Pilots who fly by video from the aircraft's own view want a small fixed-wing FPV drone for long, quiet flights from rough ground. They own their machines and repair them at home, so a broken part must come off with hand tools. The airplane is thrown by hand and lands on grass without an undercarriage. It travels by car with its wings off, which must need no tools. Now and then it carries an added load, and its balance must not change with it. The nose camera needs a clear view ahead.

It must take parts that pilots already own:

- a 19 mm wide camera with M2 side screws
- three-cell packs up to 106 x 34 x 22 mm with an XT60 plug
- a flight controller on a 30.5 mm square pattern
- a video transmitter on a 25.5 mm square pattern

A maker of moulded-foam model aircraft will build it. Its foam fills no edge thinner than about 3 mm, and its router cuts flat sheet only.

| Target or limit | Value |
|---|---|
| Yearly volume | 3,000 |
| Span, the class it sells in | 1050 mm |
| Longest piece when packed | 850 mm at most |
| Mass ready to fly, with an 1800 mAh pack | 650 g |
| Added load | 600 g |
| Greatest take-off mass | 1250 g |
| Pull-out at that mass | 4 g |
| Stall without added load | 35 km/h at most |
| Level speed | 60 km/h at least |
| Flight time without added load | 30 min at least |
| Full-throttle electrical power | 222 W at 11.1 V |
| Shop price, without radio and goggles | about €400 |

# The design

I start with the loads. At 1250 g and 4 g the wings lift 49 N, so I take 24 N on each panel, centred 255 mm from the middle. The added load pulls with 24 N on its mount, and the largest pack with its electronics with 9 N. Landing loads are harder to name. I allow a 20 N knock under the tail.

The throw sets the wing area. Two panels with a 160 mm root chord, tapering to 129 mm near the tip, give 0.142 m².

**A propeller out of the picture and off the grass**

A nose propeller would stand in the camera's view and hit the ground first. A motor at the very tail clears the view, but moving about 55 g back by 360 mm needs the 150 g battery 132 mm further forward. Its centre would then lie ahead of the nose. Twin booms on the wings would leave room for a propeller between them, but then the wings no longer simply unplug.

So the propeller turns just behind the wing, 395 mm from the nose, and a single 8 x 6 mm carbon boom passes through the motor. The motor has a fixed hollow spigot with an 8.1 mm bore, and the bell runs round it on two 10 x 15 x 4 mm bearings. Both bearings lie ahead of the yoke's press fit, which therefore can't squeeze them.

The propeller is 190 mm across and centred 66 mm above the belly, so an open blade reaches 29 mm below it. The blades must fold. They swing aft on 3 mm shoulder screws when the controller brakes the motor. At the unloaded 18,300 rpm I estimate a pull of 490 N per blade. That is 15 MPa beside the blade's eye (490 / 33.6 mm²) and 72 MPa in the screw's M2.5 end (245 / 3.39 mm²). Damp glass-filled nylon breaks near 100 MPa, but the peak stress at the eye, the screw's bending and fatigue have yet to be worked out. A thrown airplane draws its propeller past the hand, so the controller is set to start the motor only 0.5 s after it feels the throw, wherever the throttle stands. If the hand lets go 0.2 s into that, the propeller is 2.4 m away at 8 m/s, and without any lift the airplane would drop 0.44 m. The delay is still to be tested, as it costs height; the manual asks the same of an owner's own controller. That test, a lighter foam and a pod that unscrews hold up the release, and the model that follows has neither that foam nor that pod yet.

The propeller needs about 0.11 N m at 16,000 rpm. A 1650 rpm/V stator gives 5.8 mN m per ampere, or 0.116 N m at 20 A before losses, so it drives directly without a reducer. Its 8 N of thrust presses the motor against the firewall.

The tailplane sits on top of the fin. A low one would be 300 mm wide at boom height, in the propeller's stream and close to the grass. At 176 mm it is above the blade circle, which ends at 161 mm. Its 0.028 m² acts 420 mm behind the wing's quarter chord, a tail volume of 0.56.

**Carrying the lift through a plug-in joint**

Each panel slides on one carbon joiner, 8 x 6 x 400 mm, which passes through the frame. The moment there is 24 N x 234 mm = 5.6 N m, and the stress 5600 / 34.4 mm³ = 163 MPa. A 6 x 4 mm tube would see 330 MPa and bend 2.7 times as far. A 3 mm pin stops the panel rotating and a sprung latch holds it on. The same push mates a six-pin plug for servo and lamp.

Our foam is denser than expanded bead foam, and solid wings would be far too heavy. I mould the panels hollow from below, with a 3.3 mm skin, and close them with a glued cover. Pod and hatch are hollow too. Foam trailing edges are 3.2 mm thick, as thinner ones don't fill.

**A flat-sheet frame inside the pod**

Foam can't hold a joiner, a motor and a battery at fixed places, so a frame of tabbed plates does. Carbon sheet would be stiffer, but the price speaks against it, and it would screen the aerials inside the pod. I use phenolic laminate: 1 mm for sides, tray, deck and load plate, 2 mm for former and firewall. All of it is routed flat.

The added load hangs from a plate centred at y = 256 mm, almost under the joiner and near 27% of the mean chord. From 33% it would shift the balance by 3% of the chord (6% x 600 / 1250), so the battery must set 27%. The centres of its strap slots lie 3.3 mm inside the frame's sides, so the thin plate scarcely bends. The battery slides on the tray to balance different packs, but one of 106 mm has only 6 mm to go, so this has to be weighed.

The boom is located by the motor's spigot and held by an aluminium clamp on the former. The 20 N knock bends it by 20 x 281 = 5.6 N m at the firewall, which is 163 MPa. The firewall then takes about 160 N in its own plane.

**Moving the surfaces**

At 20 m/s an aileron of 0.0054 m² and 29 mm chord needs about 0.01 N m at full throw. The elevator needs about the same and the rudder half. One 4.3 g servo type, rated 0.05 N m, drives all four through 1 mm steel rods. The horns' eyes stand 17 to 19 mm off the hinge lines, against servo arms of 14 mm, so torque is gained. Barbed pin hinges carry the surfaces and can be drilled for in a jig.

**Making, joining and mending**

Most foam pieces part on a middle plane or mean line, with 1.5 degrees of draft in most pockets. At 3,000 a year small moulds pay for the latches, horns, blades, bezel and tail fittings. Bezel, louvred cover, latches and tail plate lie in the sun and are ASA. Horns, tail socket and saddle are nylon. Motor base, bell and yoke are turned or milled from 7075, because their walls are thin.

The tail leads run inside the boom. A mated coupling is 3 x 4.5 mm in section, 5.4 mm across corners, and passes the 6 mm bore. The motor's three leads pass under the firewall.

The frame is glued up, with the boom lining up motor and clamp. The electronics are then tried on the open frame, and the pod halves close over it. Camera and battery go in through the magnetic hatch. For repair, the tail leaves after two screws and two couplings, a blade after one screw, and each servo has a coupling beside it, but still needs peelable tape in place of glue.

**Against the brief**

- Span: met, 1050 mm over the tip skids.
- Packed length: met, 745 mm. The wings come off without tools.
- Mass: missed. I estimate 752 g, to be weighed, of which bought parts are about 350 g. The foam is the cause. A less dense foam must save at least 102 g, plus the weight of the pod's new screws, and its stiffness has to be tested.
- Added load: the mount is sized for 600 g, but within 1250 g only about 498 g remains. Missed. The bay takes 38 x 64 x 45 mm, so only a dense load comes near that. A battery filling it weighs about 200 g. The lighter foam frees the full 600 g, but in this bay that means 5.5 g/cm³ (600 g / 109 cm³), far denser than a camera or battery. I must ask the buyer what such a load is, and how large, before I make room for it.
- 4 g: to be tested. The joiner's 163 MPa is a third of the 500 MPa or so that such tubes bear. Beyond its end a 4 x 3 mm outer spar alone would see about 530 MPa, so I use a 5 x 3 mm tube, which sees 530 x 4.3 / 10.7 = 213 MPa and adds 7 g in all. The glue between this spar and the joiner's sleeve has yet to be proved.
- Stall: to be tested. With a lift coefficient of 1.1 I get 32 km/h, but 41 km/h at 1250 g. A throw at 8 m/s is only 29 km/h, so launching stays open: it needs more wing, or the buyer's word on relying on a headwind.
- Level speed: to be tested. Pitch times speed gives 73 km/h (0.076 m x 267 rev/s), which also rules out fast flying.
- Flight time: to be tested. At 12 m/s and a glide ratio of 8, propulsion takes about 22 W and electronics 7 W. 16 usable Wh then last 33 min.
- Power: missed. The motor takes 20 A x 11.1 V = 222 W, and 7 W of electronics come on top, so its current limit must drop to 19.3 A.
- Price: not costed, which must be done before release. Laminate sheet, one servo type and one latch shape for both wings serve it.
- Owners' parts: met. The bezel's slotted arms stand 19.1 mm apart, the tray has both hole patterns, and the largest pack fits with its XT60.
- Noise and grass landings: to be tested. Blade tips reach 159 m/s, and the video transmitter's fins lie bare 4 mm above the belly.

Three more weak spots remain. Pod and frame are glued together, so the owner must replace them as one. That misses home repair, which needs them apart, so screws must replace this glue and that between the pod halves, on seats in the foam still to be worked out. Bezel, louvred cover, antenna and the belly lid's magnets, now glued to both halves, must then hold to one only. The motor bearings run at their catalogue speed limit at full throttle, so their heat and life need a bench run, and the laminate frame is less stiff than carbon would be, so tail knocks need a test.

design.py (build123d, millimetres) builds the pieces and their assembly, and ends with product, the parts list, where each made piece names the folder of its shop programs. Its other words: bodies: what moves as one, the first standing still; joins: how the copies of a body hold; joints: a tree, each at 0 in the pose drawn; holds_by: the pair that keeps a setting, or hand, or load; loose: taken away before the rest moves; stops: copies that meet at the end of a range; loops: pins that close a linkage; cables: drawn only; order: each copy with the way it comes from, and how far; show: about six seconds of the product at work; yearly: how many are made in a year; spec: the ratings, loads, sizes and flows of such a product; drives: what moves each axis; tools: tool points with their payload; balances: it walks, flies, swims or balances. Part 1 of 3:

FILE: design.py
"""X runs along the left wing, y aft from the nose, z up from the belly."""

import math
from functools import cache

from build123d import *


FOAM_DRAFT, DRAFT = 1.5, 0.6
SHUT_DRAFT = 3  # on the edges of openings, where the mould's halves shut on each other
M2, M2_CLEAR, M25, M25_CLEAR, LEAD_IN = 2, 2.4, 2.5, 2.9, 0.3
GAP = 0.1  # glue line round what is set into foam
GATE_NOTCH, GATE_ROOM = 6, 0.6  # width and depth of a relief in the foam for the vestige of a gate

# Pod. Rows: y, belly, its half width, lower shoulder, half width, upper shoulder, half width of the back, back
POD_ROWS = [
    (0, 7, 17, 14, 23.5, 29, 16, 37.5),
    (12, 4, 19, 13, 26, 35, 15, 49),
    (29, 2, 21, 12, 28.5, 43, 15, 60.5),
    (60, 0, 23, 11, 32, 52, 16, 74),
    (110, 0, 25, 11, 34.5, 60, 17, 82),
    (160, 0, 25, 13, 35, 65, 19, 85),
    (200, 0, 24, 16, 35, 75, 21, 86),
    (235, 1, 23, 20, 35, 84, 20, 92),
    (285, 3, 21, 26, 35, 85, 16, 93),
    (335, 22, 15, 48, 35, 77, 11, 91.5),
    (373, 42, 11, 58, 35, 65, 6, 89),
]
POD_HALF, POD_END = POD_ROWS[-1][4], POD_ROWS[-1][0]
POD_BLEND, POD_CROWN = 5, 1.2
POD_WALL, POD_RIBS, RIB_WIDE = 4.3, (43, 98, 150, 198, 235, 300, 360), 4
NOSE_CUT = [(-10, 33), (4, 33, 6), (16, 27, 14), (25, 15, 12), (25, -10), (-10, -10)]
TAIL_CUT = [(-5, 365), (24, 365, 6), (33, 375), (-5, 375)]
SIDE_VENT = [(61, 22, 1), (85, 16, 1.5), (85, 28, 1.5), (61, 25.5, 1.5)]
VENT_FLUTE = [(84, 17), (152, 21), (152, 22), (84, 21.5)]
SIDE_CREASE = [(176, 27.5), (300, 36), (300, 38.5), (176, 28.5)]
GROOVE_DEEP = 1.1
POD_PEGS, PEG_D, PEG_LONG = [(98, 6.5), (198, 6.5), (300, 85.5)], 5, 4
TUNNEL_D, TUNNEL_Y = 35, 345  # cooling air passes round the motor

# Hatch and louvred cover
HATCH_BROW, HATCH_FRONT, HATCH_REAR, HATCH_NAPE = (25, 72), (49, 46), (188, 60), (202, 98)
HATCH_SEAM = [HATCH_BROW, (*HATCH_FRONT, 5), (*HATCH_REAR, 5), HATCH_NAPE, (HATCH_BROW[0], HATCH_NAPE[1])]
HATCH_PLAY, HATCH_LEAN = 0.3, 19
LUG_THICK, LUG_LONG, LUG_DEEP, LUG_LEAD_IN = 4.1, 14, 5, 2
SCOOP_Y, SCOOP_HALF, SCOOP_FLOOR, SCOOP_FLARE, SCOOP_CORNER = 110, 12.5, 73, 4, 4
GRIP_Y, GRIP_LONG, GRIP_X, GRIP_Z = 160, 20, 24, (68.5, 74.5)
CATCH_YS, CATCH = (82, 160), (4, 10, 2)  # block magnets
COVER_Y, COVER_HALF, COVER_CORNER, COVER_FLOOR, COVER_WALL = (200, 231), 21, 10, 80, 1.3
COVER_BLEND, COVER_APEX = COVER_WALL / 2, 20  # radii: inside the dome, and in the middle of each end
LOUVRES, LOUVRE_PITCH, LOUVRE_WIDE, LOUVRE_Y = 6, 4.6, 2, (203, 214)

# Belly lid under the load bay
LID_Y, LID_Z, LID_HALF, LID_LEDGE, LID_TAPER, FINGER_D = (206, 298), (5.5, 10.2), 19, 10, 5, 14

# Camera, bezel and antenna
CAMERA_Z, CAMERA_FRONT, CAMERA_SIDE, CAMERA_BODY, CAMERA_SCREW_Y, LENS_D = 22.5, 2, 19, (12, 22), 16.5, 14
BEZEL_Y, BEZEL_HALF, BEZEL_Z, BEZEL_WALL = (4, 24), (16, 21), (8, 32.5), 1.4
INLET, INLET_END = (16.4, 20), 21
ANTENNA_Y, ANTENNA_Z, ANTENNA_STEM_D, ANTENNA_CAP = 28.5, (44, 95), 4, (16, 20)

SHEET, PLATE, BULKHEAD = 1, 1.5, 2
FRAME_HALF = 21
BAY_HALF = FRAME_HALF + SHEET
SLOT_PLAY, RELIEF, CORNER_HOLE_D = 0.1, 1.1, 1.2
TRAY_Z, TRAY_Y, TRAY_TABS, TAB = 18, (46, 202), (64, 122, 176), 12
LOAD_Z, LOAD_Y, LOAD_LONG, LOAD_TABS = 55.5, 256, 56, (237, 275)  # the added load hangs from a plate at the balance point
DECK_Z, DECK_Y = 68, (204, 236)
FORMER_Y, FIREWALL_Y = 311, 355
FORMER_TABS, FIREWALL_TAB, BULKHEAD_TAB = (46, 66), 64.5, 8
SIDE_OUTLINE = [(44, 14, 3), (276, 14, 20), (361, 55, 3), (361, 71.5, 3), (305, 78, 20), (248, 78, 10), (243, 76, 10), (202, 76, 4), (190, 54, 6), (44, 39, 3)]
SIDE_WINDOWS = [
    [(50, 22.5, 2), (82, 22.5, 2), (82, 38.5, 2), (50, 35, 2)],
    [(87, 23, 3), (140, 23, 3), (140, 44, 3), (87, 39, 3)],
    [(146, 23, 3), (190, 23, 3), (190, 38, 3), (178, 47, 3), (146, 44, 3)],
    [(205, 19, 3), (253, 19, 3), (253, 51, 3), (196, 51, 3), (196, 26, 3)],
    [(259, 19, 3), (275, 19, 10), (305, 33.5, 3), (305, 59, 3), (292, 59, 3), (286, 51, 3), (259, 51, 3)],
    [(318, 40, 2), (349, 55, 2), (349, 62, 2), (318, 62, 2)],
]
BAY = [(42, 13, 3), (276, 13, 20), (361.4, 54.2, 3), (361.4, 72, 3), (305, 78.5, 20), (247, 78.5, 10), (242, 76.5, 10), (190, 76.5), (56, 60), (42, 42, 3)]

# Bought electrics
BATTERY, BATTERY_Y = (34, 106, 22), 104  # packs of 1300 to 2200 mAh slide along the tray to balance at 25 to 33 % of the mean chord
PAD, PAD_YS = (32, 32, 2), (65, 124)  # the front pad covers the transmitter's screws
STRAP_WIDE, STRAP_THICK, STRAP_Y = 16, 1, 97
VTX, VTX_Y, VTX_HOLES, VTX_SPACER, VTX_ROOM = (32, 32, 10), 65, 25.5, 4, 18.5  # under the tray, its fins in an opening of the belly
FC, FC_Y, FC_HOLES, STANDOFF = (37, 37, 1.6), 176.5, 30.5, 10
ESC, ESC_Y = (21, 40, 7), 181
RECEIVER, RECEIVER_AT = (6, 24, 13), (210, 60)
GPS = (18, 18, 7)
XT60, XT60_Y, XT60_GRIP = (15.5, 16, 8), 122, 9  # on free leads, under the hatch
COUPLING, BULLET, BULLET_Y = (3, 10, 4.5), (3.6, 16), 324  # a coupling passes the boom's bore

# Wing. Rows: x, leading edge y and z, trailing edge y and z, thickness and camber in % of the chord
WING_ROWS = [(POD_HALF, 213, 67, 373, 62, 10.2, 3.8), (200, 213, 67, 373, 62, 10.2, 3.8), (470, 217, 73.5, 346, 69, 9, 3.2)]
TIP_ROWS = [WING_ROWS[-1], (483, 221, 73.4, 345, 69, 8.7, 3), (494, 228, 73, 345, 69, 8.2, 2.7), (504, 239, 72.5, 345, 69, 7.6, 2.3), (511, 253, 72, 346, 68.8, 7.2, 1.9), (517, 274, 71.5, 347, 68.5, 7, 1.5), (522, 301, 71, 347, 68, 7, 1.2)]
HALF_SPAN = 525
TRAILING_EDGE = 3.2  # foam fills no thinner edge
TIP_SKID, TIP_SKID_THICK = [(299, 73.6, 1), (299, 68, 2), (313, 62, 8), (348, 61.5, 1), (348, 70.5, 1), (320, 73.6, 30)], 5
AILERON_X, AILERON_HINGE, AILERON_HORN_X, AILERON_THROW = (283, 468), 0.79, 298, 20
WING_SKIN, PANEL_X, PANEL_SHARES, LEDGE = 3.3, (55, 466), (0.07, 0.75), 0.02  # hollow under a spar cover, as the shop's foam is denser than EPP
WING_CELLS, SERVO_BAY = [(58, 128), (132, 198), (204, 273), (307, 384), (388, 463)], (0.3, 0.58)
JOINER_Y, JOINER_Z, JOINER, JOINER_HALF = 254, 70.3, (8, 6), 200
JOINER_TIP = (6.8, 1.5)
SLEEVE = (9, 8.1)
SPAR, SPAR_Y, WEB_WALL = (5, 3), 246.95, 4  # glued along the sleeve, in a web of foam
SPAR_ENDS = (120, SPAR_Y, JOINER_Z), (450, SPAR_Y, 75.6)
PIN_D, PIN_AT, PIN_X, PIN_TIP = 3, (322, 68), (15, 70), (1.8, 2)  # its tapered tip enters the frame before the plug does
RIB_OUTLINE = [(241, 63.2, 2), (329, 63.2, 2), (329, 70.2, 2), (305, 73.8, 10), (280, 76, 1), (241, 76, 2)]
PLUG_AT, PLUG_PINS, PLUG_PITCH = (293, 68.6), 6, 2.54
ROOT_BOARD, WIRE_HOLES_X = (24, 10, 1.6), 10.2
LATCH_Y, LATCH_HALF, LATCH_OUT, LATCH_Z, LATCH_THICK = 270, (33, 21), 49, 79, 2.6
TONGUE_HALF, TONGUE_THICK, TONGUE_ROOT, BUTTON_TOP = 5.5, 1.1, 46.5, 86
HOOK_Z, HOOK_THICK, BARB, BARB_PLAY, BUTTON_STROKE = 70.5, 1.4, 1.4, 0.35, 0.7
LAMP_AT, LAMP, LAMP_WALL, LAMP_BOARD = (509, 281, 72.5), (26, 8, 8), 1.1, (21, 5, 1)

# Hinges and linkages
HINGE_D, HINGE_LEG, HINGE_GAP, END_GAP, NOSE_LAND = 2, 10, 1.2, 1, 0.8
HINGE_HOLE, HINGE_POINT = HINGE_LEG + 0.3, 0.3 * HINGE_D
AILERON_HINGES, AILERON_LIFT, RUDDER_HINGES, ELEVATOR_HINGES = (307, 386, 460), 0.6, (24, 80), (-112, -34, 34, 112)
SERVO, SERVO_SHAFT, SERVO_LUGS, SERVO_ARM_X = (17.5, 20, 8.3), 5, 27, 21
ARM, ARM_THICK, ARM_ROOM, EYE_D = 14, 1.4, 3.5, 1.1
HORN_HIGH, HORN_THICK, HORN_FOOT, HORN_FOOT_HALF, HORN_SOLE = 13.5, 1.4, (6, 20), 5, 1.2
HORN_GRIP, PRONGS, PRONG_WIDE, PRONG_BARB = 3.6, (9, 17), 1.1, 0.35  # two barbed prongs pass through the foam and snap into a back plate
BACK_PLATE = (7, 13, 0.9)
CLEVIS_LONG, CLEVIS_HALF, CLEVIS_BORE = 13, 1.7, 7
ROD_D, ROD_PITCH, ROD_SCREWED = 1, 0.25, 4.5  # each end screws 2 in or out of its clevis to centre the surface
LONG_LINK, SHORT_LINK = 51, 41

# Motor and propeller
BOOM, BOOM_Z, BOOM_Y = (8, 6), 66, (FORMER_Y + BULKHEAD, 632)  # butts on the former
BOOM_WAY_D, LOCK_HOLE_D, BOOM_KEY = 6.4, 2.55, (2, 3)  # a lock screw in front and a key behind set the tail upright
MOTOR_Y = FIREWALL_Y + BULKHEAD
MOTOR_D, FLANGE, PILOT_D, PILOT = 28.6, 2.5, 11, 1.5
EAR_X, EAR_D, BASE_HUB_D, NUT_HOLE_D = 17.3, 6.4, 15, 4.2  # both screws are reached from behind, beside the bell
LEAD_HOLE_D, LEAD_HOLE_R, LEAD_LUG_D = 5, 9.6, 7.4
STATOR_D, STATOR_HIGH, STATOR_Z, STATOR_SEAT, STATOR_SHOULDER, SLOTS = 23, 6, 7.5, 11.5, 13, 12
POLES, AIR_GAP, MAGNET_WIDE, MAGNET_Z, RING_BORE, RING_Z = 14, 0.2, 4.4, (7, 14), 26, (6.5, 15.5)
BEARING, BEARING_ZS = (10, 15, 4), (17.5, 29.5)  # 6700ZZ; both lie ahead of the yoke's press fit
BELL_Z, BELL_FACE, CUP_D, HUB_D, HUB_SHOULDER, LIP_D = (12.5, 41), 19.5, 23.8, 18, 19.2, 13.4
PRESS, BOND, SLIDE = 0.05, 0.04, 0.02  # on the diameter: the yoke, bonded seats, the bearings on the spigot
VENTS, VENT_WIDE, VENT_R, VENT_ARC = 7, 2.1, 10.75, 28
SHIM, SHIM_Z, WAVE, WAVE_HIGH = (16, 10.1, 0.2), 41.7, (16, 10.2, 0.2), 0.8  # the wave washer is 1.23 high when free, and preloads both bearings with 30 N at this working height
CLIP_Z, CLIP_GROOVE, SPIGOT_END = 42.8, (9.6, 1.1), 45.5  # DIN 471 10 x 1
YOKE_D, YOKE_THICK, YOKE_HALF, FORK_WIDE, FORK_GAP, FORK_ROOT = 22, 7, 19.5, 12, 6, 11
FORK_SAW_D = 25  # a fork's floor is hollow: its two edges stop the blade, whose knuckle turns clear between them
PIVOT_D, PIVOT_THREAD = 3, M25  # shoulder screw
PIVOT_R, PROP_R, PROP_PITCH, PROP_ANGLE, TWIST_R = 15.5, 95, 76, 43.2, (21, 31)
# Blade rows: radius, chord, thickness, sweep of the chord's middle. At 18,300 rpm a blade pulls with 490 N: 12 MPa in its neck, 15 beside its eye
BLADE_ROWS = [(18, 5.4, 8, 0), (21, 5.6, 7.4, 0), (26, 10, 4.6, 0), (31, 16.5, 3, 0), (37, 21, 2.4, 0), (46, 21.5, 1.9, 0), (58, 19, 1.6, 0), (70, 15.5, 1.35, 0), (81, 12, 1.2, 0), (90, 8, 1.1, -0.5), (PROP_R - 0.3, 3.2, 1.05, 0)]
CLAMP_X, CLAMP_HALF, CLAMP_THICK, CLAMP_SCREWS, PINCH_X, SLIT, SLIT_END = (-12, 10), 7, 8, [(-8.5, -3.8), (-8.5, 3.8)], 7, 1, -9.5

# Fin. Rows: z, leading edge y, half thickness
FIN_ROWS = [(70, 562, 8), (166, 637, 6.5)]
RUDDER_HINGE, RUDDER_SWEEP, RUDDER_CHORD, RUDDER_HALF = (651, 76), 28, 29, 4.4
RUDDER_Z, RUDDER_CLIP, RUDDER_HORN, RUDDER_THROW = (75, 157), 716, 14.5, 25
RUDDER_DIMPLE, DIMPLE_DEEP = (101, 112), 0.6
# Foot rows: y, half width, bottom, top
FOOT_ROWS = [(548, 7.3, 58.7, 73.3), (565, 9.8, 55.5, 77), (590, 11.8, 53, 80), (620, 12, 53, 80), (650, 9.5, 54, 77), (672, 6.8, 56, 75.6), (688, 4.8, 58, 73)]
FOOT_BLEND = 5
SKID, SKID_HALF = [(556, 62), (556, 57.5), (638, 32.5, 12), (668, 46, 20), (686, 49, 3), (686, 62)], 3.6
POST_AHEAD, POST_FOOT, POST_PEGS, POST_PEG_D = (28, 15), 72, (-10, 10), 3
TENON_Z, TENON_WALL = 155, 1.2  # the post ends upright, in a closed sleeve of the saddle
SOCKET_D, SOCKET_Y, SOCKET_TOP = 11.4, (600, 636), 98
SADDLE_Y, SADDLE_HALF, SADDLE_LEAD_D = (644, 698), 13, 5.6
SADDLE_WINDOWS = [(-10.5, -5.5, 655, 685), (5, 10.5, 655, 685)]

# Tailplane. Rows: x, leading edge y, half thickness
TAIL_ROWS = [(0, 634, 5.2), (142, 665, 4)]
TAIL_TIP_ROWS = [TAIL_ROWS[-1], (146, 668, 3.9), (149, 674, 3.7), (150, 682, 3.6)]
TAIL_Z, ELEVATOR_Y, ELEVATOR_CHORD, ELEVATOR_HALF, ELEVATOR_SPAN, ELEVATOR_HORN_X, ELEVATOR_THROW = 176, 717, 27, 3.2, 128, 22, 18
TAIL_TIP = [(700, 173.5), (745, 173, 1), (745, 182.5, 1), (725, 180.5), (700, 178.5)]
# Fairing rows: y, half width, bottom, top
FAIRING_ROWS = [(627, 11, 173, 178), (632, 16, 170, 180.8), (642, 19, 167.5, 183.2), (660, 20, 166.5, 184.2), (685, 19, 166.5, 184.2), (700, 17, 167, 183), (711, 14, 171.5, 180.3)]
TAIL_SEAT, PLATE_Z, PLATE_THICK = 167.6, 182.8, 1.6
PLATE_OUTLINE = [(-13, 639, 6), (13, 639, 6), (14.5, 697, 6), (-14.5, 697, 6)]
TAIL_STRIP, STRIP_Y, STRIP_TOP = (260, 0.5, 3), 701, TAIL_Z + 0.3
COUPLING_AT = (-2.5, 676, TAIL_Z + 2)
WEDGE_AHEAD = 8  # the tail sections run straight from this far ahead of their hinges
TAIL_SCREWS, BOSS_D, BOSS_END = [(x, y) for x in (-9.5, 9.5) for y in (649, 691)], 4.8, 177.6

UP = (Align.CENTER, Align.CENTER, Align.MIN)
DOWN = (Align.CENTER, Align.CENTER, Align.MAX)


# Outlines and lofts


def corners(points, grow=0):
    """Each corner (u, v, radius) of an outline grown by an amount: where its rounding starts, its middle, where it ends, and its radius (+ turns left)."""
    flat = [Vector(p[0], p[1]) for p in points]
    hand = math.copysign(1, sum(a.cross(b).Z for a, b in zip(flat, flat[1:] + flat[:1])))
    out = []
    for k, here in enumerate(flat):
        come, go = (here - flat[k - 1]).normalized(), (flat[(k + 1) % len(flat)] - here).normalized()
        turn = math.atan2(come.cross(go).Z, come.dot(go))
        way = math.copysign(1, turn)
        here += Vector(come.Y + go.Y, -come.X - go.X) * (hand * grow / (1 + come.dot(go)))
        radius = max(points[k][2] + grow * way * hand, 0.2) if len(points[k]) > 2 else 0
        back = radius * math.tan(abs(turn) / 2)
        out.append((here - come * back, here + (go - come).normalized() * (radius / math.cos(turn / 2) - radius), here + go * back, radius * way))
    return out


def outline(points, grow=0):
    bends, edges = corners(points, grow), []
    for (start, middle, end, radius), after in zip(bends, bends[1:] + bends[:1]):
        if radius:
            edges.append(Edge.make_three_point_arc(start, middle, end))
        if (after[0] - end).length > 1e-6:
            edges.append(Edge.make_line(end, after[0]))
    return Wire(edges)


def rectangle(u0, u1, v0, v1, radius=0):
    return [(u, v, radius) if radius else (u, v) for u, v in ((u0, v0), (u1, v0), (u1, v1), (u0, v1))]


def prism(plane, points, start, end, draft=0, grow=0):
    """An outline drawn at start along the plane's normal and carried to end; it widens by the draft on its way."""
    first = plane.offset(start) * outline(points, grow)
    if not draft:
        return Solid.extrude(Face(first), plane.z_dir * (end - start))
    return Solid.make_loft([first, plane.offset(end) * outline(points, grow + abs(end - start) * math.tan(math.radians(draft)))], ruled=True)


def chamfered_plate(points, low, thick, land=0.8):
    """A moulded plate with an upright land at its foot and a chamfer over it."""
    rings = ((low, 0), (low + land, -0.01), (low + thick, -0.45))
    return Solid.make_loft([Plane.XY.offset(z) * outline(points, grow) for z, grow in rings], ruled=True)


def rod(start, end, d, end_d=None):
    way = Vector(end) - Vector(start)
    place = Plane(start, z_dir=way)
    return Solid.make_cone(d / 2, end_d / 2, way.length, place) if end_d else Solid.make_cylinder(d / 2, way.length, place)


def block(sizes, radius=0):
    with BuildPart() as piece:
        Box(*sizes, align=UP)
        if radius:
            fillet(piece.edges().filter_by(Axis.Z), radius)
    return piece.part


def widened(d, long):
    return d + 2 * long * math.tan(math.radians(DRAFT))


def channel(start, end, wide, deep=25):
    """A round-topped groove along a line, open downward."""
    way = Vector(end) - Vector(start)
    across = Plane(start, x_dir=Vector(0, 0, 1).cross(way), z_dir=way)
    r, mouth = wide / 2, wide / 2 + deep * math.tan(math.radians(FOAM_DRAFT))
    section = Wire([Edge.make_three_point_arc((r, 0), (0, r), (-r, 0)), *Wire.make_polygon([(-r, 0), (-mouth, -deep), (mouth, -deep), (r, 0)], close=False).edges()])
    return Solid.extrude(Face(across * section), way)


def even(rows, count):
    """Rows at even steps on curves that pass through the given rows and never overshoot them."""
    rates = [[(v - u) / (b[0] - a[0]) for u, v in zip(a, b)] for a, b in zip(rows, rows[1:])]
    slopes = [rates[0], *([2 * p * q / (p + q) if p * q > 0 else 0 for p, q in zip(a, b)] for a, b in zip(rates, rates[1:])), rates[-1]]
    out = []
    for i in range(count):
        at = rows[0][0] + (rows[-1][0] - rows[0][0]) * i / (count - 1)
        k = max(n for n in range(len(rows) - 1) if rows[n][0] <= at)
        h = rows[k + 1][0] - rows[k][0]
        t = (at - rows[k][0]) / h
        out.append([(1 + 2 * t) * (1 - t) ** 2 * a + t * (1 - t) ** 2 * h * p + t * t * (3 - 2 * t) * b + t * t * (t - 1) * h * q for a, b, p, q in zip(rows[k], rows[k + 1], slopes[k], slopes[k + 1])])
    return out


def oval_body(rows, fullness, count=12):
    """A body along y through rows of y, half width, bottom and top; fullness 2 is an ellipse."""
    def swell(v):
        return math.copysign(abs(v) ** (2 / fullness), v)
    turns = [math.radians(15 + 30 * k) for k in range(12)]
    return Solid.make_loft([Wire([Edge.make_spline([(half * swell(math.cos(t)), y, (low + high) / 2 + (high - low) / 2 * swell(math.sin(t))) for t in turns], periodic=True, parameters=list(range(13)))])
                            for y, half, low, high in even(rows, count)])


def mirrored(shape):
    return shape.mirror(Plane.YZ)


ALONG_Y = Plane((0, 0, 0), x_dir=(1, 0, 0), z_dir=(0, -1, 0))  # u is x, v is z; its normal points forward


# Pod, hatch, cover and bezel


def pod_section(y, belly, belly_half, low, half, high, back_half, back):
    """An octagon with blended corners and a crowned back and belly."""
    right = [Vector(belly_half, y, belly + POD_CROWN), Vector(half, y, low), Vector(half, y, high), Vector(back_half, y, back - POD_CROWN)]
    ring = right + [Vector(-p.X, y, p.Z) for p in reversed(right)]
    ends = []
    for a, b in zip(ring, ring[1:] + ring[:1]):
        step = (b - a).normalized() * min(POD_BLEND, 0.3 * (b - a).length)
        ends.append((a + step, b - step))
    edges = []
    for k, (a, b) in enumerate(ends):
        crown = {3: back, 7: belly}.get(k)
        if crown is None:
            edges.append(Edge.make_line(a, b))
        else:
            top = Vector(0, y, 2 * crown - a.Z)
            a, b = (p + (top - p) * (1 - abs(q.X / p.X)) for p, q in ((ring[k], a), (ring[(k + 1) % 8], b)))
            ends[k] = (a, b)
            edges.append(Edge.make_bezier(a, Vector(0, y, 2 * crown - a.Z), b))
    blends = [Edge.make_bezier(ends[k][1], ring[(k + 1) % 8], ends[(k + 1) % 8][0]) for k in range(8)]
    return Wire([edge for pair in zip(edges, blends) for edge in pair])


@cache
def pod_skin():
    return Solid.make_loft([pod_section(*row) for row in even(POD_ROWS, 28)])


@cache
def pod_lining():
    """The inside of the foam shell."""
    rows = even(POD_ROWS, 28)
    lined = []
    for k, (y, belly, belly_half, low, half, high, back_half, back) in enumerate(rows[2:], 2):
        before, after = rows[k - 1], rows[min(k + 1, len(rows) - 1)]
        under, over = (POD_WALL * math.hypot(1, (after[i] - before[i]) / (after[0] - before[0])) for i in (1, 7))
        lined.append((y, belly + under, belly_half - POD_WALL / 2, low + under / 2, half - POD_WALL, high - over / 2, back_half - POD_WALL / 3, back - over))
    return Solid.make_loft([pod_section(*row) for row in lined])


RIM_SLOPE = math.degrees(math.atan2(HATCH_REAR[1] - HATCH_FRONT[1], HATCH_REAR[0] - HATCH_FRONT[0]))
RIM = Pos(0, *HATCH_FRONT) * Rot(RIM_SLOPE, 0, 0)
CATCHES = [RIM * Pos(side * (BAY_HALF + CATCH[0] / 2 + GAP), y - HATCH_FRONT[0], 0) for side in (1, -1) for y in CATCH_YS]
COVER_BOW = COVER_HALF * math.tan(math.radians(SHUT_DRAFT))  # its ends follow the draft of its seat in each half of the pod
COVER_OUTLINE = [(0, COVER_Y[0], COVER_APEX), (COVER_HALF, COVER_Y[0] + COVER_BOW, COVER_CORNER), (COVER_HALF, COVER_Y[1] - COVER_BOW, COVER_CORNER),
                 (0, COVER_Y[1], COVER_APEX), (-COVER_HALF, COVER_Y[1] - COVER_BOW, COVER_CORNER), (-COVER_HALF, COVER_Y[0] + COVER_BOW, COVER_CORNER)]
BEZEL_SEAT = rectangle(-5, BEZEL_Y[1] + GAP, BEZEL_Z[0] - 1.5, BEZEL_Z[1] + GAP)
LID_SLOPE = math.atan2(LID_Z[1] - LID_Z[0], LID_Y[1] - LID_Y[0])
LID = Pos(0, sum(LID_Y) / 2, sum(LID_Z) / 2) * Rot(math.degrees(LID_SLOPE), 0, 0)
LID_REACH, BAY_DOOR = (LID_Y[1] - LID_Y[0]) / 2, (LID_Y[0] + LID_LEDGE, LID_Y[1] - LID_LEDGE)
LID_CATCHES = [LID * Pos(0, end * (LID_REACH - LID_LEDGE / 2 - 0.7), 0) * Rot(0, 0, 90) for end in (-1, 1)]
VTX_TOP = TRAY_Z - VTX_SPACER


def rim_z(y):
    return HATCH_FRONT[1] + (y - HATCH_FRONT[0]) * math.tan(math.radians(RIM_SLOPE))


def lid_z(y):
    return LID_Z[0] + (y - LID_Y[0]) * math.tan(LID_SLOPE)


def pod_cells():
    """Lightening pockets between the ribs that carry the frame, clear of the pegs and the belly lid's ledges."""
    ledges = [prism(Plane.YZ, rectangle(*ends, -8, top), -2, POD_HALF, FOAM_DRAFT / 2) for ends, top in (((LID_Y[0] - 8, BAY_DOOR[0]), 11), ((BAY_DOOR[1], LID_Y[1] + 2), 16))]
    cells = []
    for front, rear in zip(POD_RIBS, POD_RIBS[1:]):
        front, rear = front + RIB_WIDE / 2, rear - RIB_WIDE / 2
        tops = [rim_z(y) - 5.5 for y in (rear, front)] if front < HATCH_REAR[0] else [COVER_FLOOR - 3.5 if front < COVER_Y[1] else 100] * 2
        cell = pod_lining() & prism(Plane.YZ, [(front, -5), (rear, -5), (rear, tops[0], 3), (front, tops[1], 3)], POD_HALF, -1, FOAM_DRAFT / 2)
        cells.append(cell.cut(*(rod((-2, y, z), (POD_HALF, y, z), PEG_D + 7) for y, z in POD_PEGS), *ledges))
    return cells


@cache
def pod_rooms():
    """The rooms in the left half."""
    def room(points, deep, grow=0, draft=FOAM_DRAFT):
        return prism(Plane.YZ, points, deep, -1, draft, grow)
    y, z = PLUG_AT
    long, high, _ = ROOT_BOARD
    return [
        room(BAY, BAY_HALF),
        *pod_cells(),
        room(BEZEL_SEAT, BEZEL_HALF[1] + GAP),
        room([(20, 11, 2), (50, 11, 2), (50, 41, 2), (24, 41, 2), (20, 30, 2)], 15),  # camera
        room(rectangle(VTX_Y - VTX_ROOM, VTX_Y + VTX_ROOM, -5, VTX_TOP), VTX_ROOM, draft=SHUT_DRAFT),
        room([(LID_Y[0], -5), (LID_Y[1], -5), (LID_Y[1], LID_Z[1]), (BAY_DOOR[1], lid_z(BAY_DOOR[1])), (BAY_DOOR[1], 25), (BAY_DOOR[0], 25), (BAY_DOOR[0], lid_z(BAY_DOOR[0])), (LID_Y[0], LID_Z[0])], LID_HALF),
        room([(LID_Y[0], -5), (LID_Y[1], -5), (LID_Y[1], LID_Z[1] - 1), (LID_Y[0], LID_Z[0] - 1)], LID_HALF, draft=SHUT_DRAFT),  # mouth of the lid's seat
        *(place * Pos(0, 0, -1) * block((CATCH[0] + 2 * GAP, CATCH[1] + 2 * GAP, CATCH[2] + 1)) for place in LID_CATCHES),
        room(rectangle(ANTENNA_Y - 3, ANTENNA_Y + 9, 36, ANTENNA_Z[0] + 1, 2), 4),
        rod((0, ANTENNA_Y, 38), (0, ANTENNA_Y, 100), ANTENNA_STEM_D + GAP),
        room(rectangle(COVER_Y[0] + 5, COVER_Y[1] - 4, 70, 90, 2), 14),  # satellite receiver
        prism(Plane.XY, COVER_OUTLINE, COVER_FLOOR, 100, grow=GAP),
        room(rectangle(COVER_Y[1] - GATE_NOTCH, COVER_Y[1] + GATE_ROOM, 70, COVER_FLOOR + GATE_ROOM), GATE_NOTCH / 2),  # under the cover's gate
        rod((0, TUNNEL_Y, BOOM_Z), (0, POD_END + 5, BOOM_Z), TUNNEL_D),
        room(rectangle(MOTOR_Y, POD_END + 5, BOOM_Z - EAR_D / 2 - 1, BOOM_Z + EAR_D / 2 + 1), FRAME_HALF + 0.5),  # way for the motor's ears and screws
        room(rectangle(FORMER_Y - 4, FIREWALL_Y - 10, -5, 50, 4), 11, draft=SHUT_DRAFT),  # air exit, and way to the boom's screws and the motor's plugs
        room(rectangle(y - long / 2, y + long / 2, z - high / 2, z + high / 2), BAY_HALF + 4, 0.3),
        *(place * Pos(-CATCH[0] / 2 - 2, -CATCH[1] / 2 - GAP, -CATCH[2]) * Solid.make_box(CATCH[0] + 2 + GAP, CATCH[1] + 2 * GAP, 2 * CATCH[2]) for place in CATCHES[:2]),
    ]


def pod_windows():
    """Through the flank: the air outlet, and the ways for the wing's plug, latch, joiner and pin."""
    y, z = PLUG_AT
    plug, latch = rectangle(y - 8, y + 8, z - 1.7, z + 1.7), rectangle(LATCH_Y - TONGUE_HALF - 1, LATCH_Y + TONGUE_HALF + 1, HOOK_Z - 3.2, HOOK_Z + 3.2, 1)
    return [*(prism(Plane.YZ, points, POD_HALF + 1, -1, FOAM_DRAFT) for points in (SIDE_VENT, plug, latch)),
            *(rod((-1, *centre), (POD_HALF + 1, *centre), d) for centre, d in (((JOINER_Y, JOINER_Z), JOINER[0] + 2 * GAP), (PIN_AT, PIN_D + 4 * GAP)))]


def pod_pegs(socket):
    """Pegs of the right half, or their sockets in the left one."""
    return [rod((-1, y, z), (PEG_LONG + socket * 0.5, y, z), PEG_D + socket * GAP, PEG_D - 0.5 + socket * GAP) for y, z in POD_PEGS]


@cache
def pod_outside():
    with BuildPart() as half:
        add(pod_skin())
        split(bisect_by=Plane.YZ, keep=Keep.TOP)
        add([prism(Plane.YZ, cut, -1, POD_HALF + 5) for cut in (NOSE_CUT, HATCH_SEAM)], mode=Mode.SUBTRACT)
        add(prism(Plane.XY, TAIL_CUT, 30, 100), mode=Mode.SUBTRACT)
        for groove in (VENT_FLUTE, SIDE_CREASE):
            add(prism(Plane.YZ, groove, BAY_HALF, POD_HALF + 5).cut(Pos(-GROOVE_DEEP, 0, 0) * pod_skin()), mode=Mode.SUBTRACT)
    return half.part


@cache
def pod_half():
    with BuildPart() as half:
        add(pod_outside())
        for room in (*pod_rooms(), *pod_windows()):
            add(room, mode=Mode.SUBTRACT)
    return half.part


def make_left_pod():
    with BuildPart() as pod:
        add(pod_half())
        add(pod_pegs(socket=True), mode=Mode.SUBTRACT)
    return pod.part


def make_right_pod():
    with BuildPart() as pod:
        add(mirrored(pod_half()))
        add(pod_pegs(socket=False))
    return pod.part


def hatch_rooms():
    """The hollow under the hatch, clear of the scoop's floor and the magnets' posts, and the seats of the magnets."""
    hollow = pod_lining() & prism(Plane.XY, rectangle(-POD_HALF, POD_HALF, HATCH_FRONT[0] + 5, HATCH_REAR[0] - 5), 90, 35, FOAM_DRAFT)
    lip, low = SCOOP_Y - 0.7, SCOOP_FLOOR - 3.4
    floor = [(58, 73.5), (lip, low), (lip + (95 - low) * math.tan(math.radians(SHUT_DRAFT)), 95), (58, 95)]
    posts = [prism(Plane.XY, rectangle(BAY_HALF - LUG_THICK - 0.8, POD_HALF + 5, y - long, y + long, 2), 30, 95, FOAM_DRAFT / 2) for y, long in zip(CATCH_YS, (9, GRIP_LONG / 2 + 4))]
    hollow = hollow.cut(prism(Plane.YZ, floor, -SCOOP_HALF - SCOOP_FLARE - 1.5, SCOOP_HALF + SCOOP_FLARE + 1.5), *posts, *map(mirrored, posts))
    return [hollow, *(place * Pos(-CATCH[0] / 2 - GAP, -CATCH[1] / 2 - GAP, -8) * Solid.make_box(CATCH[0] + 2 * GAP, CATCH[1] + 2 * GAP, CATCH[2] + 8) for place in CATCHES)]


HATCH_CUT = [(y + along, z + up, *r) for (y, z, *r), (along, up) in zip(HATCH_SEAM, ((HATCH_PLAY, 0), (HATCH_PLAY, 0.03), (-HATCH_PLAY, -0.03), (-HATCH_PLAY, 0), (0, 0)))]


def hatch_lugs():
    """Four lugs that find the opening on their sloping outer faces."""
    def lug(side):
        def ring(z, back, ends):
            outer = -CATCH[0] / 2 - GAP - HATCH_PLAY
            return Plane.XY.offset(z) * outline(rectangle(side * (outer - LUG_THICK + ends / 4), side * (outer - back), ends - LUG_LONG / 2, LUG_LONG / 2 - ends, 0.8))
        return Solid.make_loft([ring(1, 0, 0), ring(-1.5, 0.05, 0.2), ring(-LUG_DEEP, LUG_LEAD_IN, 1)], ruled=True)
    return [place * lug(side) for place, side in zip(CATCHES, (1, 1, -1, -1))]


def hatch_grips():
    """A finger recess in each flank; its roof is a lip to lift by."""
    grip = prism(Plane.YZ, rectangle(GRIP_Y - GRIP_LONG / 2, GRIP_Y + GRIP_LONG / 2, *GRIP_Z, 1.5), GRIP_X, POD_HALF + 30, FOAM_DRAFT)
    return [grip, mirrored(grip)]


@cache
def hatch_outside():
    def scoop(y, floor):
        half, flared = SCOOP_HALF, SCOOP_HALF + SCOOP_FLARE
        return ALONG_Y.offset(-y) * outline([(-half, floor, SCOOP_CORNER), (half, floor, SCOOP_CORNER), (flared, floor + 10), (-flared, floor + 10)])
    with BuildPart() as hatch:
        add(pod_skin())
        add(prism(Plane.YZ, HATCH_CUT, -POD_HALF - 5, POD_HALF + 5), mode=Mode.INTERSECT)
        add(Solid.make_loft([scoop(66, 76.5), scoop(SCOOP_Y, SCOOP_FLOOR)], ruled=True), mode=Mode.SUBTRACT)
    return hatch.part


def make_hatch():
    with BuildPart() as hatch:
        add(hatch_outside())
        add(hatch_rooms(), mode=Mode.SUBTRACT)
        add(hatch_grips(), mode=Mode.SUBTRACT)
        add(hatch_lugs())
    return hatch.part


def make_belly_lid():
    """It tapers into its opening, lies on two ledges and is pulled by a finger hole."""
    half, reach = LID_HALF - HATCH_PLAY - 0.5, LID_REACH - HATCH_PLAY - 0.5
    with BuildPart() as lid:
        add(pod_skin())
        add(LID * prism(Plane.XY, rectangle(-half, half, -reach, reach, 1), 0, -9, LID_TAPER), mode=Mode.INTERSECT)
        add([place * prism(Plane.XY, rectangle(-CATCH[0] / 2, CATCH[0] / 2, -CATCH[1] / 2, CATCH[1] / 2), -CATCH[2], 1, LID_TAPER, GAP / 2) for place in LID_CATCHES], mode=Mode.SUBTRACT)
        add(LID * rod((0, 0, 1), (0, 0, -9), FINGER_D + 2, FINGER_D), mode=Mode.SUBTRACT)
    return lid.part


def cover_body(wall):
    """The cover's dome, or with a wall the room under it."""
    front, rear = COVER_Y
    rows = [(front - 3, 27, 64, 84.5 - wall), (front + 9, 27, 62, 90 - wall), (front + 20, 27, 60, 92.6 - wall), (rear + 3, 27, 60, 93 - wall)]
    with BuildPart() as body:
        add(oval_body(rows, 3.6, 8))
        add(prism(Plane.XY, COVER_OUTLINE, COVER_FLOOR - bool(wall), 100, -2, -wall), mode=Mode.INTERSECT)
        fillet(body.faces().sort_by(Axis.Z)[-1].edges(), COVER_BLEND + COVER_WALL - wall)
    return body.part


def louvres():
    return [prism(Plane.XY, rectangle(x - LOUVRE_WIDE / 2, x + LOUVRE_WIDE / 2, *LOUVRE_Y, 0.8), COVER_FLOOR + 1, 96, DRAFT) for x in ((k - (LOUVRES - 1) / 2) * LOUVRE_PITCH for k in range(LOUVRES))]


def make_louvred_cover():
    with BuildPart() as cover:
        add(cover_body(0))
        add(cover_body(COVER_WALL), mode=Mode.SUBTRACT)
        add(louvres(), mode=Mode.SUBTRACT)
    return cover.part


def bezel_body(wall):
    """The bezel's cup, or with a wall the room in it."""
    (front, rear), (low, high) = BEZEL_Y, BEZEL_Z
    return Solid.make_loft([ALONG_Y.offset(-front - wall) * outline(rectangle(-BEZEL_HALF[0], BEZEL_HALF[0], low, high - 0.4, 3), -wall),
                            ALONG_Y.offset(-rear - bool(wall) * 0.2) * outline(rectangle(-BEZEL_HALF[1], BEZEL_HALF[1], low - 1.2, high, 3), -wall)], ruled=True)


def bezel_cheeks():
    """Two slotted arms that take the camera's side screws."""
    end = CAMERA_SCREW_Y + 3.5
    arm = prism(ALONG_Y, rectangle(CAMERA_SIDE / 2 + 0.07, CAMERA_SIDE / 2 + 1.4, CAMERA_Z - 4, CAMERA_Z + 4), -end, -BEZEL_Y[0] - 0.5, DRAFT)
    arm -= prism(Plane.YZ, [(CAMERA_SCREW_Y - 1.2, CAMERA_Z - 1.1, 1), (end + 1, CAMERA_Z - 1.2), (end + 1, CAMERA_Z + 1.2), (CAMERA_SCREW_Y - 1.2, CAMERA_Z + 1.1, 1)], 0, 20)
    return [arm, mirrored(arm)]


INLET_OUTLINE = rectangle(INLET[0], POD_HALF, INLET[1], BEZEL_Z[1] + 5)


def bezel_room():
    """The room in the bezel, less the walls of its two air inlets; each wall has a notch for the key to the camera's screw, and the roof one for the camera."""
    key = prism(ALONG_Y, rectangle(0, POD_HALF, CAMERA_Z - 1.4, CAMERA_Z + 1.4), 1.4 - CAMERA_SCREW_Y, -BEZEL_Y[1], SHUT_DRAFT)
    walls = prism(ALONG_Y, INLET_OUTLINE, 0.1 - INLET_END, 0, 1, BEZEL_WALL).cut(key)
    roof = prism(ALONG_Y, rectangle(-CAMERA_SIDE / 2, CAMERA_SIDE / 2, CAMERA_Z + 6, BEZEL_Z[1]), 1 - CAMERA_BODY[0], -BEZEL_Y[1] - 0.2, SHUT_DRAFT, 0.3)
    return bezel_body(BEZEL_WALL).cut(walls, mirrored(walls)).fuse(roof)


def bezel_openings():
    """The lens hole, three slots in the chin and an air inlet at each upper corner."""
    front = BEZEL_Y[0]
    inlet = prism(ALONG_Y, INLET_OUTLINE, -INLET_END, 0, 1)
    return [rod((0, 0, CAMERA_Z), (0, front + BEZEL_WALL + 0.5, CAMERA_Z), LENS_D + 0.6, LENS_D + 0.4), inlet, mirrored(inlet),
            *(prism(ALONG_Y, rectangle(x - 2.5, x + 2.5, BEZEL_Z[0] - 2, BEZEL_Z[0] + 2.6, 0.8), -front - 4, 0, 1) for x in (-9, 0, 9))]


def make_bezel():
    with BuildPart() as bezel:
        add(bezel_body(0))
        add(bezel_room(), mode=Mode.SUBTRACT)
        add(bezel_openings(), mode=Mode.SUBTRACT)
        add(bezel_cheeks())
    return bezel.part


# Hinges and linkages. A hinge's frame has x along the hinge, y aft, and z away from the side of the horn.


def hinge_frame(origin, along, up):
    along = Vector(along).normalized()
    return Location(Plane(origin, x_dir=along, z_dir=Vector(up) - along * along.dot(Vector(up))))


class Linkage:
    """Places of hinges, horn, clevises, rod and servo for one control surface. sole: z and slope of the face under the horn; servo_z: height of the servo's shaft."""

    def __init__(self, frame, sole, servo_z, long, hinges, tilt=0, hand=1, case_aft=False):
        self.frame, self.long, self.hand, self.fore = frame, long, hand, -1 if case_aft else 1
        horn = Pos(0, 0, sole[0]) * Rot(sole[1], 0, 0)
        self.eye = (horn * Pos(0, 0, -HORN_HIGH)).position
        rise = self.eye.Z - (servo_z - ARM)
        self.hub = Vector(0, self.eye.Y - math.sqrt(long**2 - rise**2), servo_z)
        self.horn, self.clevis = frame * horn, frame * Pos(self.eye) * Rot(math.degrees(math.asin(rise / long)), 0, 0)
        self.clevises = [self.clevis, self.clevis * Pos(0, -long, 0) * Rot(180, 0, 0)]
        self.back_plate = self.horn * Pos(0, sum(PRONGS) / 2, HORN_GRIP)
        self.hinges = [frame * Pos(x, 0, 0) * Rot(tilt, 0, 0) for x in hinges]
        self.shaft = frame * Pos(self.hub)
        upright = self.shaft * Rot(0, 90 - 90 * hand, 0)
        self.servo, self.arm = upright * Rot(180 * case_aft, 0, 0), upright * Rot(90 - 90 * hand, 0, 0)
        self.axis = tuple((frame * Pos(1, 0, 0)).position - frame.position)

    def servo_angle(self, angle):
        """How far the servo turns to set the surface at an angle."""
        reach = self.eye.rotate(Axis.X, angle) - self.hub
        spread = math.acos((ARM**2 + reach.length**2 - self.long**2) / (2 * ARM * reach.length))
        return math.trunc(10 * (90 + math.degrees(math.atan2(reach.Z, reach.Y) - spread))) / 10

    def servo_pocket(self, deep=20):
        """Room for the servo's case, lugs and arm, open toward the horn's side."""
        tall, long, thick = SERVO
        base, front = -SERVO_ARM_X - GAP, SERVO_SHAFT - long - GAP
        lug, out = base + 12, (SERVO_LUGS - long) / 2 + 0.3
        rear = SERVO_SHAFT + GAP
        shape = [(base, front), (lug, front), (lug, front - out), (lug + 2, front - out), (lug + 2, front), (base + tall + 0.3, front), (base + tall + 0.3, -8), (ARM_ROOM, -8),
                 (ARM_ROOM, rear + out), (lug, rear + out), (lug, rear), (base, rear)]
        return self.shaft * prism(Plane.XY, [(self.hand * u, self.fore * v) for u, v in shape], thick / 2, -deep, FOAM_DRAFT)

    def hinge_holes(self, aft):
        """The holes for the hinges' legs in the surface (1), or in what carries it (-1)."""
        end = aft * HINGE_HOLE
        return [place * (rod((0, 0, 0), (0, end, 0), HINGE_D) + Solid.make_cone(HINGE_D / 2, 0, HINGE_POINT, Plane((0, end, 0), z_dir=(0, aft, 0)))) for place in self.hinges]

    def prong_slot(self):
        return self.horn * prism(Plane.XY, rectangle(-HORN_THICK / 2, HORN_THICK / 2, PRONGS[0] - PRONG_BARB, PRONGS[1] + PRONG_BARB), HORN_GRIP + 0.1, -1, 8, GAP)

    def plate_recess(self):
        wide, long, _ = BACK_PLATE
        return self.back_plate * prism(Plane.XY, rectangle(-wide / 2, wide / 2, -long / 2, long / 2, 1.5), 0, 6, 10, GAP)


def control_surface(blank, link):
    with BuildPart() as surface:
        add(blank)
        add([link.prong_slot(), link.plate_recess(), *link.hinge_holes(1)], mode=Mode.SUBTRACT)
    return surface.part


def vee(frame, start, end, throw):
    """All that lies behind the nose of a control surface, which is bevelled from both faces."""
    nose, lean = HINGE_GAP / 2, 30 * math.tan(math.radians(throw - 5))
    upper = [(nose, NOSE_LAND), (nose + lean, NOSE_LAND + 30), (70, NOSE_LAND + 30)]
    return frame * prism(Plane.YZ, [*upper, *((y, -z) for y, z in reversed(upper))], start, end)


HORN_OUTLINE = [(HORN_FOOT[0], -0.5), (HORN_FOOT[1] - 4, -0.5), (1.2, -HORN_HIGH - 2.2, 2), (-3.4, -HORN_HIGH - 2.2, 2), (-1.2, -HORN_HIGH + 3, 2)]


def prong_outline(edge, out):
    catch = HORN_GRIP + BACK_PLATE[2]
    return [(edge + out * u, z) for u, z in ((-PRONG_WIDE, -0.5), (0, -0.5), (0, catch), (PRONG_BARB, catch), (PRONG_BARB, catch + 0.2), (-0.3, catch + 1.2), (-PRONG_WIDE, catch + 1.2))]


def make_horn():
    with BuildPart() as horn:
        with BuildSketch(Plane.YZ):
            add([Face(outline(points)) for points in (HORN_OUTLINE, prong_outline(PRONGS[0], -1), prong_outline(PRONGS[1], 1))])
            with Locations((0, -HORN_HIGH)):
                Circle(EYE_D / 2, mode=Mode.SUBTRACT)
        extrude(amount=HORN_THICK / 2, both=True)
        with Locations((0, sum(HORN_FOOT) / 2, 0)):
            Box(2 * HORN_FOOT_HALF, HORN_FOOT[1] - HORN_FOOT[0], HORN_SOLE, align=DOWN)
    return horn.part


def make_back_plate():
    wide, long, thick = BACK_PLATE
    with BuildPart() as plate:
        with BuildSketch():
            RectangleRounded(wide, long, 1.5)
            Rectangle(HORN_THICK + GAP, PRONGS[1] - PRONGS[0] + GAP / 2, mode=Mode.SUBTRACT)
        extrude(amount=thick)
    return plate.part


ROD_START = CLEVIS_LONG - ROD_SCREWED


def pushrod(link):
    """Straight steel wire, threaded M1 for a clevis at each end."""
    with BuildPart() as wire:
        with BuildSketch(Plane.XZ.offset(ROD_START)):
            Circle(ROD_D / 2)
        extrude(amount=link - 2 * ROD_START)
    return wire.part


def make_long_pushrod():
    return pushrod(LONG_LINK)


def make_short_pushrod():
    return pushrod(SHORT_LINK)


# Wing


def wing_point(row, share, side):
    """A point of the upper (1) or lower (-1) face at a share of the chord: a NACA four-digit section with a blunt trailing edge."""
    x, nose_y, nose_z, tail_y, tail_z, thick, camber = row
    chord, c = tail_y - nose_y, share
    half = 0.05 * thick * chord * (0.2969 * math.sqrt(c) - 0.126 * c - 0.3516 * c**2 + 0.2843 * c**3 - 0.1036 * c**4) + c * TRAILING_EDGE / 2
    mean = camber / 100 * chord * (1 - ((c - 0.4) / (0.4 if c < 0.4 else 0.6)) ** 2)
    return Vector(x, nose_y + c * chord, nose_z + c * (tail_z - nose_z) + mean + side * half)


def wing_section(row):
    steps = [k / 12 for k in range(-12, 13)]
    points = [wing_point(row, s * s, 1 if s > 0 else -1) for s in steps]
    return Wire([Edge.make_spline(points, parameters=steps), Edge.make_line(points[-1], points[0])])


def on_wing(x, share, side):
    a, b = (wing_point(row, share, side) for row in (WING_ROWS[1:] if x > WING_ROWS[1][0] else WING_ROWS[:2]))
    return a + (b - a) * ((x - a.X) / (b.X - a.X))


def under_wing(start, end, shares, side, lift):
    """All that lies under the upper (1) or lower (-1) face, lifted so much, between two stations and two shares of the chord."""
    def section(x):
        points = [on_wing(x, shares[0] + (shares[1] - shares[0]) * (k / 8) ** 1.3, side) + Vector(0, 0, lift) for k in range(9)]
        floor = [Vector(x, points[-1].Y + 0.6, 50), Vector(x, points[0].Y - 0.6, 50)]
        return Wire([Edge.make_spline(points, parameters=list(range(9))), *Wire.make_polygon([points[-1], *floor, points[0]], close=False).edges()])
    kink = WING_ROWS[1][0]
    return Solid.make_loft([section(x) for x in ((start, kink, end) if start < kink < end else (start, end))], ruled=True)


@cache
def wing_skin():
    with BuildPart() as skin:
        add(Solid.make_loft([wing_section(row) for row in WING_ROWS], ruled=True))
        add(Solid.make_loft([wing_section(row) for row in TIP_ROWS]))
        add(prism(Plane.YZ, TIP_SKID, HALF_SPAN - TIP_SKID_THICK, HALF_SPAN))
    return skin.part

def aileron_linkage(hand):
    """The linkage of the left (1) or right (-1) wing."""
    def at(x, share, side):
        p = on_wing(x, share, side)
        return Vector(hand * p.X, p.Y, p.Z)

    def seen(point):
        return (frame.inverse() * Pos(point)).position

    def slope(a, b):
        return math.degrees(math.atan2(b.Z - a.Z, b.Y - a.Y))

    def inside(x, share):
        return (at(x, share, 1) + at(x, share, -1)) / 2 + Vector(0, 0, AILERON_LIFT)
    x, share = AILERON_HORN_X, AILERON_HINGE
    frame = hinge_frame(inside(x, share), (inside(x + 1, share) - inside(x, share)) * hand, (0, 0, 1))
    front, rear = seen(at(x, share + 0.04, -1)), seen(at(x, share + 0.135, -1))
    sole = front.Z - front.Y * math.tan(math.radians(slope(front, rear)))
    hinges, tilt = [seen(inside(station, share)).X for station in AILERON_HINGES], slope(*(seen(inside(x, share + step)) for step in (0, 0.1)))
    return Linkage(frame, (sole, slope(front, rear)), seen(at(x, 0.45, -1)).Z + SERVO[2] / 2, LONG_LINK, hinges, tilt, hand)


LEFT, RIGHT = aileron_linkage(1), aileron_linkage(-1)
AILERON_ENDS = [x - AILERON_HORN_X for x in AILERON_X]
LATCH_OUTLINE = [(POD_HALF + 0.2, LATCH_Y - LATCH_HALF[0], 2), (LATCH_OUT, LATCH_Y - LATCH_HALF[1], 12), (LATCH_OUT, LATCH_Y + LATCH_HALF[1], 12), (POD_HALF + 0.2, LATCH_Y + LATCH_HALF[0], 2)]
WING_LEAD_Y, LAMP_LEAD_Y, JUNCTION_X, WING_COUPLING = 287, 255.5, (210, 279), (262, 278.5, 70)


def wing_lead_way():
    """Ends of the three grooves under the wing: root to servo, along the spar, and across the tip to the lamp."""
    bend = (PANEL_X[1] - 8, LAMP_LEAD_Y, 74)
    return ((POD_HALF + 8, WING_LEAD_Y, 68), (JUNCTION_X[0] + 2, WING_LEAD_Y, 69)), ((JUNCTION_X[1] - 15, LAMP_LEAD_Y, 71.5), bend), (bend, (LAMP_AT[0] + 2, LAMP_AT[1], LAMP_AT[2] - 0.8))


def wing_cells():
    """The hollows between ribs, skin, the hinges' bosses and the web that beds sleeve and spar."""
    front, rear = PANEL_SHARES[0] + LEDGE, PANEL_SHARES[1] - LEDGE
    fore, inboard, outboard, step = SPAR_Y - SPAR[0] / 2 - WEB_WALL, JOINER_Y + SLEEVE[0] / 2 + WEB_WALL, SPAR_Y + SPAR[0] / 2 + WEB_WALL, JOINER_HALF + 1
    web = prism(Plane.XY, [(0, fore), (HALF_SPAN, fore), (HALF_SPAN, outboard), (step, outboard), (step, inboard), (0, inboard)], 85, 45, -FOAM_DRAFT / 2)
    cells = [under_wing(start, end, (front, rear), 1, -WING_SKIN) for start, end in WING_CELLS]
    cells += [under_wing(WING_CELLS[2][1] + 3.5, WING_CELLS[3][0] - 3.5, shares, 1, -WING_SKIN) for shares in ((front, SERVO_BAY[0]), (SERVO_BAY[1], rear))]
    bosses = [prism(Plane.XY, rectangle(p.X - 4, p.X + 4, p.Y - HINGE_LEG - 4, p.Y), 85, 45, -FOAM_DRAFT / 2) for p in (place.position for place in LEFT.hinges)]
    return [part for cell in cells for part in cell.cut(web, *bosses).solids()]


@cache
def wing_pockets():
    """All that is moulded into the underside of the left wing."""
    def pocket(points, top):
        return prism(Plane.XY, points, top, 50, FOAM_DRAFT)
    y, z = PLUG_AT
    root = POD_HALF - 3
    rib_top = [(RIB_OUTLINE[0][0] - GAP, 50), (RIB_OUTLINE[1][0] + GAP, 50), (RIB_OUTLINE[2][0] + GAP, RIB_OUTLINE[2][1]), *(p[:2] for p in RIB_OUTLINE[3:5]), (RIB_OUTLINE[5][0] - GAP, RIB_OUTLINE[5][1])]
    (inner, *outer), spar_way = wing_lead_way(), (Vector(SPAR_ENDS[1]) - Vector(SPAR_ENDS[0])).normalized()
    return [
        under_wing(*PANEL_X, PANEL_SHARES, -1, WING_SKIN),
        *wing_cells(),
        prism(Plane.YZ, rib_top, root, POD_HALF + PLATE),
        channel((root, JOINER_Y, JOINER_Z), (JOINER_HALF + 0.15, JOINER_Y, JOINER_Z), SLEEVE[0] + GAP),
        channel(Vector(SPAR_ENDS[0]) - spar_way, Vector(SPAR_ENDS[1]) + spar_way, SPAR[0] + GAP),
        channel((root, *PIN_AT), (PIN_X[1] + 0.5, *PIN_AT), PIN_D + GAP),
        pocket(rectangle(root, POD_HALF + 16, y - ROOT_BOARD[0] / 2 - 0.3, y + ROOT_BOARD[0] / 2 + 0.3), z + ROOT_BOARD[1] / 2 + GAP),
        channel(*inner, 4),
        pocket(rectangle(*JUNCTION_X, WING_COUPLING[1] - 4.5, WING_COUPLING[1] + 4.5), WING_COUPLING[2] + 2),  # the servo's coupling is drawn out through here
        *(channel(*ends, 2) for ends in outer),
        LEFT.servo_pocket(),
    ]


def latch_window():
    """The latch's hook and tongue work in it."""
    return prism(Plane.XY, rectangle(POD_HALF - 3, TONGUE_ROOT, LATCH_Y - TONGUE_HALF - 1, LATCH_Y + TONGUE_HALF + 1, 1), LATCH_Z + 0.5, 50, FOAM_DRAFT)


@cache
def wing_outside():
    with BuildPart() as wing:
        add(wing_skin())
        add(LEFT.frame * prism(Plane.XY, rectangle(AILERON_ENDS[0] - END_GAP, AILERON_ENDS[1] + END_GAP, -HINGE_GAP / 2, 60), 6, -20, FOAM_DRAFT / 3), mode=Mode.SUBTRACT)
        seat = [(POD_HALF - 3, LATCH_Y - LATCH_HALF[0] - 2), *LATCH_OUTLINE[1:3], (POD_HALF - 3, LATCH_Y + LATCH_HALF[0] + 2)]
        add(prism(Plane.XY, seat, LATCH_Z, 90, FOAM_DRAFT, 2 * GAP), mode=Mode.SUBTRACT)
        notch = rectangle(LATCH_OUT - GATE_ROOM, LATCH_OUT + GATE_ROOM, LATCH_Y - GATE_NOTCH / 2, LATCH_Y + GATE_NOTCH / 2, 0.3)  # at the latch's gate
        add(prism(Plane.XY, notch, LATCH_Z - GATE_ROOM / 2, 90, FOAM_DRAFT), mode=Mode.SUBTRACT)
        x, y, _ = LAMP_AT
        add(prism(Plane.XY, rectangle(x, HALF_SPAN + 5, y - LAMP[0] / 2 - GAP, y + LAMP[0] / 2 + GAP), 55, 90), mode=Mode.SUBTRACT)
    return wing.part


@cache
def make_left_wing():
    with BuildPart() as wing:
        add(wing_outside())
        for pocket in (*wing_pockets(), latch_window()):
            add(pocket, mode=Mode.SUBTRACT)
        add(LEFT.hinge_holes(-1), mode=Mode.SUBTRACT)
    return wing.part


def make_right_wing():
    with BuildPart() as wing:
        add(mirrored(make_left_wing()))
    return wing.part


def spar_cover_room():
    return under_wing(PANEL_X[0] + GAP, PANEL_X[1] - GAP, (PANEL_SHARES[0] + 0.005, PANEL_SHARES[1] - 0.005), -1, WING_SKIN - 0.08)


def make_left_spar_cover():
    with BuildPart() as cover:
        add(wing_skin())
        add(spar_cover_room(), mode=Mode.INTERSECT)
        add(LEFT.servo_pocket(), mode=Mode.SUBTRACT)
    return cover.part


def make_right_spar_cover():
    with BuildPart() as cover:
        add(mirrored(make_left_spar_cover()))
    return cover.part


def aileron_blank():
    return wing_skin() & vee(LEFT.frame, *AILERON_ENDS, AILERON_THROW)


def make_left_aileron():
    return control_surface(aileron_blank(), LEFT)


def make_right_aileron():
    with BuildPart() as aileron:
        add(mirrored(make_left_aileron()))
    return aileron.part


STEP_X = (POD_HALF + 0.2, POD_HALF + 0.2 + 1.8)


def make_wing_latch():
    """A plate with a springy tongue: its barb catches behind the frame's side. The button presses it free, down to a stop on the root rib; the barb's face leans along that arc."""
    top, barb, hook = LATCH_Z + LATCH_THICK, FRAME_HALF - BARB_PLAY, HOOK_Z + HOOK_THICK
    tongue = [(TONGUE_ROOT + 0.5, top - TONGUE_THICK), (TONGUE_ROOT + 0.5, top), (STEP_X[1] + 1.2, top, 0.5), (STEP_X[1] + 0.9, BUTTON_TOP, 0.6), (STEP_X[0] + 0.3, BUTTON_TOP, 0.6), (STEP_X[0], hook, 0.5),
              (barb, hook), (barb - BARB / 4, hook + BARB), (barb - 0.9, hook + BARB), (barb - 5, HOOK_Z + 1), (barb - 5, HOOK_Z), (STEP_X[1], HOOK_Z), (STEP_X[1] + 0.2, top - TONGUE_THICK, 0.5)]
    with BuildPart() as latch:
        add(chamfered_plate([(x, y - LATCH_Y, r) for x, y, r in LATCH_OUTLINE], LATCH_Z, LATCH_THICK))
        add(prism(Plane.XY, rectangle(POD_HALF - 2, TONGUE_ROOT, -TONGUE_HALF - 1.2, TONGUE_HALF + 1.2), top + 1, LATCH_Z - 1, DRAFT), mode=Mode.SUBTRACT)
        with BuildSketch(Plane.XZ):
            add(Face(outline(tongue)))
        extrude(amount=TONGUE_HALF, both=True)
    return latch.part


def lamp_body(wall):
    """The tip lens on z = 0, or with a wall the room in it."""
    long, high, out = LAMP
    rings = [(-bool(wall), 0), (out - 4, -0.1), (out - 2 - wall / 2, -0.6), (out - wall, -1.7)]
    return Solid.make_loft([Plane.XY.offset(z) * outline(rectangle(-long / 2, long / 2, -high / 2, high / 2, 3.2), grow - wall) for z, grow in rings], ruled=True)


def make_tip_lens():
    with BuildPart() as lens:
        add(lamp_body(0))
        add(lamp_body(LAMP_WALL), mode=Mode.SUBTRACT)
    return lens.part
